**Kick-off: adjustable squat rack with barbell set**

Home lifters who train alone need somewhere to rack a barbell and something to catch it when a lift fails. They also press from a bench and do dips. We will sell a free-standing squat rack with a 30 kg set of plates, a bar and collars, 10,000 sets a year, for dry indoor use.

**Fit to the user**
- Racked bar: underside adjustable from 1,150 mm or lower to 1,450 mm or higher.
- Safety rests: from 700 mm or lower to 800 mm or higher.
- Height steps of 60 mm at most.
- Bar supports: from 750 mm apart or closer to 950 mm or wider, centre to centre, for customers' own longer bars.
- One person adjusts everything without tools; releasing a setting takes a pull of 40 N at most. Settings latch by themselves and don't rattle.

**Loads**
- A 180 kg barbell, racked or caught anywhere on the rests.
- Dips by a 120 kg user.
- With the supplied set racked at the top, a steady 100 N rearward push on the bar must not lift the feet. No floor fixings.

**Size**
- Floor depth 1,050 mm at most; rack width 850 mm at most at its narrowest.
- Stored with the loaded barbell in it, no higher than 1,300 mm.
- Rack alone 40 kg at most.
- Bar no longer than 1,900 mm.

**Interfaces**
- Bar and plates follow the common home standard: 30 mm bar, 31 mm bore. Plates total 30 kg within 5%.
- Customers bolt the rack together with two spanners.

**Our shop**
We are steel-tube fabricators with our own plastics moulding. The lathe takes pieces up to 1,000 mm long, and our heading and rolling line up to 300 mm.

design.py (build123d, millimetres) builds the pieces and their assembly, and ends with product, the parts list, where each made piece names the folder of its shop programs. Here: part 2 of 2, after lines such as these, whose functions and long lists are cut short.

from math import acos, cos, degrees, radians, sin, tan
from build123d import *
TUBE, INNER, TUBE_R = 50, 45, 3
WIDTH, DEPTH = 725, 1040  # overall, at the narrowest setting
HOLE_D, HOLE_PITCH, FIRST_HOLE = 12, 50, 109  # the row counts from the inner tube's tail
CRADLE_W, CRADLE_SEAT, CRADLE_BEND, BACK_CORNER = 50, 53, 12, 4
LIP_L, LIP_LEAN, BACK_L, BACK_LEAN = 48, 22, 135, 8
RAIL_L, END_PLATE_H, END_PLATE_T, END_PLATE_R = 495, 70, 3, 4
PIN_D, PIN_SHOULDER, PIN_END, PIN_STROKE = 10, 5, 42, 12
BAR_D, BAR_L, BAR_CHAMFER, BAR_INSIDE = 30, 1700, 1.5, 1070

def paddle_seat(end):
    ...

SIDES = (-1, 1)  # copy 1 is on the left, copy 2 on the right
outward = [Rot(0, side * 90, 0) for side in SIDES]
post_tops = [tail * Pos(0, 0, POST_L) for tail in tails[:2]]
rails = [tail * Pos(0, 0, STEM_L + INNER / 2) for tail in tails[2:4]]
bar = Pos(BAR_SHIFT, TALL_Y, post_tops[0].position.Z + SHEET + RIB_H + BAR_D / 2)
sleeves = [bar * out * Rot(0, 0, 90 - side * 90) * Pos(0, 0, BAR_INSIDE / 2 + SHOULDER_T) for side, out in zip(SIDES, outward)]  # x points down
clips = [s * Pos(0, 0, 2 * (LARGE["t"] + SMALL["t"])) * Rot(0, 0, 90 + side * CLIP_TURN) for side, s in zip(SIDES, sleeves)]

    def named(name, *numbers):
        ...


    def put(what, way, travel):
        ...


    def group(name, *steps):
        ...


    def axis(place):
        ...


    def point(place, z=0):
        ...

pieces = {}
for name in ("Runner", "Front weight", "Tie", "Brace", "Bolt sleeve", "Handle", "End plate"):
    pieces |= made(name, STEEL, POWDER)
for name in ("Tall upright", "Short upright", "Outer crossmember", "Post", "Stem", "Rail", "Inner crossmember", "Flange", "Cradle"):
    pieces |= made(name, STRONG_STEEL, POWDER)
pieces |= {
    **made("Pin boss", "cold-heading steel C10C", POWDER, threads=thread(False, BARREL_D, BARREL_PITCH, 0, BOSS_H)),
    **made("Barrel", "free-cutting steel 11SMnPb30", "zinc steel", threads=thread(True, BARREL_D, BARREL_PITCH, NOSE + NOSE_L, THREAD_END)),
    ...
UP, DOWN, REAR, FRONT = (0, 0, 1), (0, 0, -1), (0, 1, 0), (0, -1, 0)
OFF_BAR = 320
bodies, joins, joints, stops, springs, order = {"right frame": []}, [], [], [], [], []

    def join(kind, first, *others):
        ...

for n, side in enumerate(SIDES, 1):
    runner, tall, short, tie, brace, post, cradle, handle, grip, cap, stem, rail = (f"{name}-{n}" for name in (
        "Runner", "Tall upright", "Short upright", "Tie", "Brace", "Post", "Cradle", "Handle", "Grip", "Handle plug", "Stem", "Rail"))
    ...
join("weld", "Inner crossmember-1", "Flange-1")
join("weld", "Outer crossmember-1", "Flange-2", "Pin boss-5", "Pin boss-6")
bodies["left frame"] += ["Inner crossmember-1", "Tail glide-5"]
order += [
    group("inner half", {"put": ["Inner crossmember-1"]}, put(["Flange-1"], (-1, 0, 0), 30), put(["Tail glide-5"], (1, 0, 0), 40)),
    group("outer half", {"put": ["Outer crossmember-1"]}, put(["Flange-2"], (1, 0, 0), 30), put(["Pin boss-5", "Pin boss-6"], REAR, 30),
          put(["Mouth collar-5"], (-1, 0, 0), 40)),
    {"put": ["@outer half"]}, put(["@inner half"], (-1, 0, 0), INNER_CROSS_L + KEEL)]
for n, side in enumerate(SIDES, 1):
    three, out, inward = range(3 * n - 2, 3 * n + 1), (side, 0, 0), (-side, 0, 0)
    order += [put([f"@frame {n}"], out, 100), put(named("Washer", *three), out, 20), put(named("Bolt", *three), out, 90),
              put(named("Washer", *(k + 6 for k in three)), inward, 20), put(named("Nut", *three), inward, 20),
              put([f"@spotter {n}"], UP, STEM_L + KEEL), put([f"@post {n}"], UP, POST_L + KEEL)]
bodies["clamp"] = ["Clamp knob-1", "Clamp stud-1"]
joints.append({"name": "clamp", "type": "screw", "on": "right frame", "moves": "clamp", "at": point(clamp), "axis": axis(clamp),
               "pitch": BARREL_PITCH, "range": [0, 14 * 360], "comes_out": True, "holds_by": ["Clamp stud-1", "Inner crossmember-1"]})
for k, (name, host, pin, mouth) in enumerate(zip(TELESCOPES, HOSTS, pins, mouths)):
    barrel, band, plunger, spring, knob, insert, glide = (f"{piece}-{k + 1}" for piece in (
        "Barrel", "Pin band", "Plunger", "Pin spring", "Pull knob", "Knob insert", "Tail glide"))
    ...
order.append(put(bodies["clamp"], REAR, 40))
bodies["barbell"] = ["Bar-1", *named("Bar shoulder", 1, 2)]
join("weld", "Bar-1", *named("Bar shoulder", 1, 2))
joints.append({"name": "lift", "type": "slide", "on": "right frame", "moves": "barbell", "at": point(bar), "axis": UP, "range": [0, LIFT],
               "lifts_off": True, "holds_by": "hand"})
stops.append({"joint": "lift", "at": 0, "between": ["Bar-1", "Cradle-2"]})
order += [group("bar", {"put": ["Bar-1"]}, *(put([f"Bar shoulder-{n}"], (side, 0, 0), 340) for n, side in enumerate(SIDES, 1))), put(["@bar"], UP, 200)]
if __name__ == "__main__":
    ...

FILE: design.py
    for n, side in enumerate(SIDES, 1):
        out, stack = (side, 0, 0), [f"Bar shoulder-{n}"]
        for size, first_plug in (("Large", 0), ("Small", 4)):
            for k in (2 * n - 1, 2 * n):
                shell, core, plug = f"{size} plate-{k}", f"{size} core-{k}", f"Fill plug-{first_plug + k}"
                join("weld", shell, plug)  # hot-plate welded
                bodies[shell.lower()] = [shell, core, plug]
                stack.append(shell)
                order += [group(shell, {"put": [shell]}, {"put": [core], "in_place": "poured"}, put([plug], DOWN, 20)), put([f"@{shell}"], out, OFF_BAR)]
        collar, paddles = f"Spring collar-{n}", named("Collar handle", 2 * n - 1, 2 * n)
        join("snap", collar, *paddles)
        bodies[collar.lower()] = [collar, *paddles]
        stack.append(collar)
        order += [group(collar, {"put": [collar]}, *(put([paddles[end]], axis(clips[n - 1] * paddle_seat(end)), 40) for end in (0, 1))),
                  put([f"@{collar}"], out, OFF_BAR)]
        for k, copy in enumerate(stack[1:], 1):
            joints.append({"name": copy.lower(), "type": "slide", "on": "barbell", "moves": copy.lower(), "at": point(sleeves[n - 1]), "axis": out,
                           "range": [0, OFF_BAR], "comes_out": True, "after": {outer.lower(): OFF_BAR for outer in stack[:k:-1]},
                           **({"holds_by": [collar, "Bar-1"]} if copy == collar else {})})
            stops.append({"joint": copy.lower(), "at": 0, "between": [copy, stack[k - 1]]})

    def both(joint, value):
        return {f"{side} {joint}": value for side in ("left", "right")}

    product = {
        "name": "Adjustable squat rack with barbell set",
        "yearly": 10000,
        "pieces": pieces, "bodies": bodies, "joins": joins, "joints": joints, "stops": stops, "springs": springs, "order": order,
        "show": [{"move": {"lift": 400}, "seconds": 1.2},
                 {"move": both("post loosen", 360) | both("spotter loosen", 360), "seconds": 0.6},
                 {"move": both("post pull", PIN_STROKE) | both("spotter pull", PIN_STROKE), "seconds": 0.4},
                 {"move": both("post", 6 * HOLE_PITCH) | both("spotter", 4 * HOLE_PITCH), "seconds": 1.6},
                 {"move": both("post pull", 0) | both("spotter pull", 0), "seconds": 0.3},
                 {"move": both("post loosen", 0) | both("spotter loosen", 0), "seconds": 0.6},
                 {"move": {"lift": 6 * HOLE_PITCH}, "seconds": 1.2}],
        "carries": [{"on": named("Cradle", 1, 2), "newtons": 2940}, {"on": named("Rail", 1, 2), "newtons": 2750}, {"on": named("Grip", 1, 2), "newtons": 1570},
                    {"on": named("Bar shoulder", 1, 2), "newtons": 1960}],
        "spec": {"size": [BAR_L, DEPTH, None], "loads": [
            {"on": "Cradle-2", "newtons": 300, "way": REAR, "at": point(post_tops[1] * Pos(0, CRADLE_SEAT / 2, 0) * Rot(-BACK_LEAN, 0, 0), 0.75 * BACK_L)},  # the bar's knock
            {"on": "Rail-2", "newtons": 1375, "way": DOWN, "at": point(rails[1] * Pos(0, (BAR_D - RAIL_L) / 2, 0), INNER / 2)},
            {"on": "Bar-1", "newtons": 980, "way": DOWN, "at": point(bar * outward[0], (BAR_L + BAR_INSIDE) / 4)}]},  # one loading end, full
    }
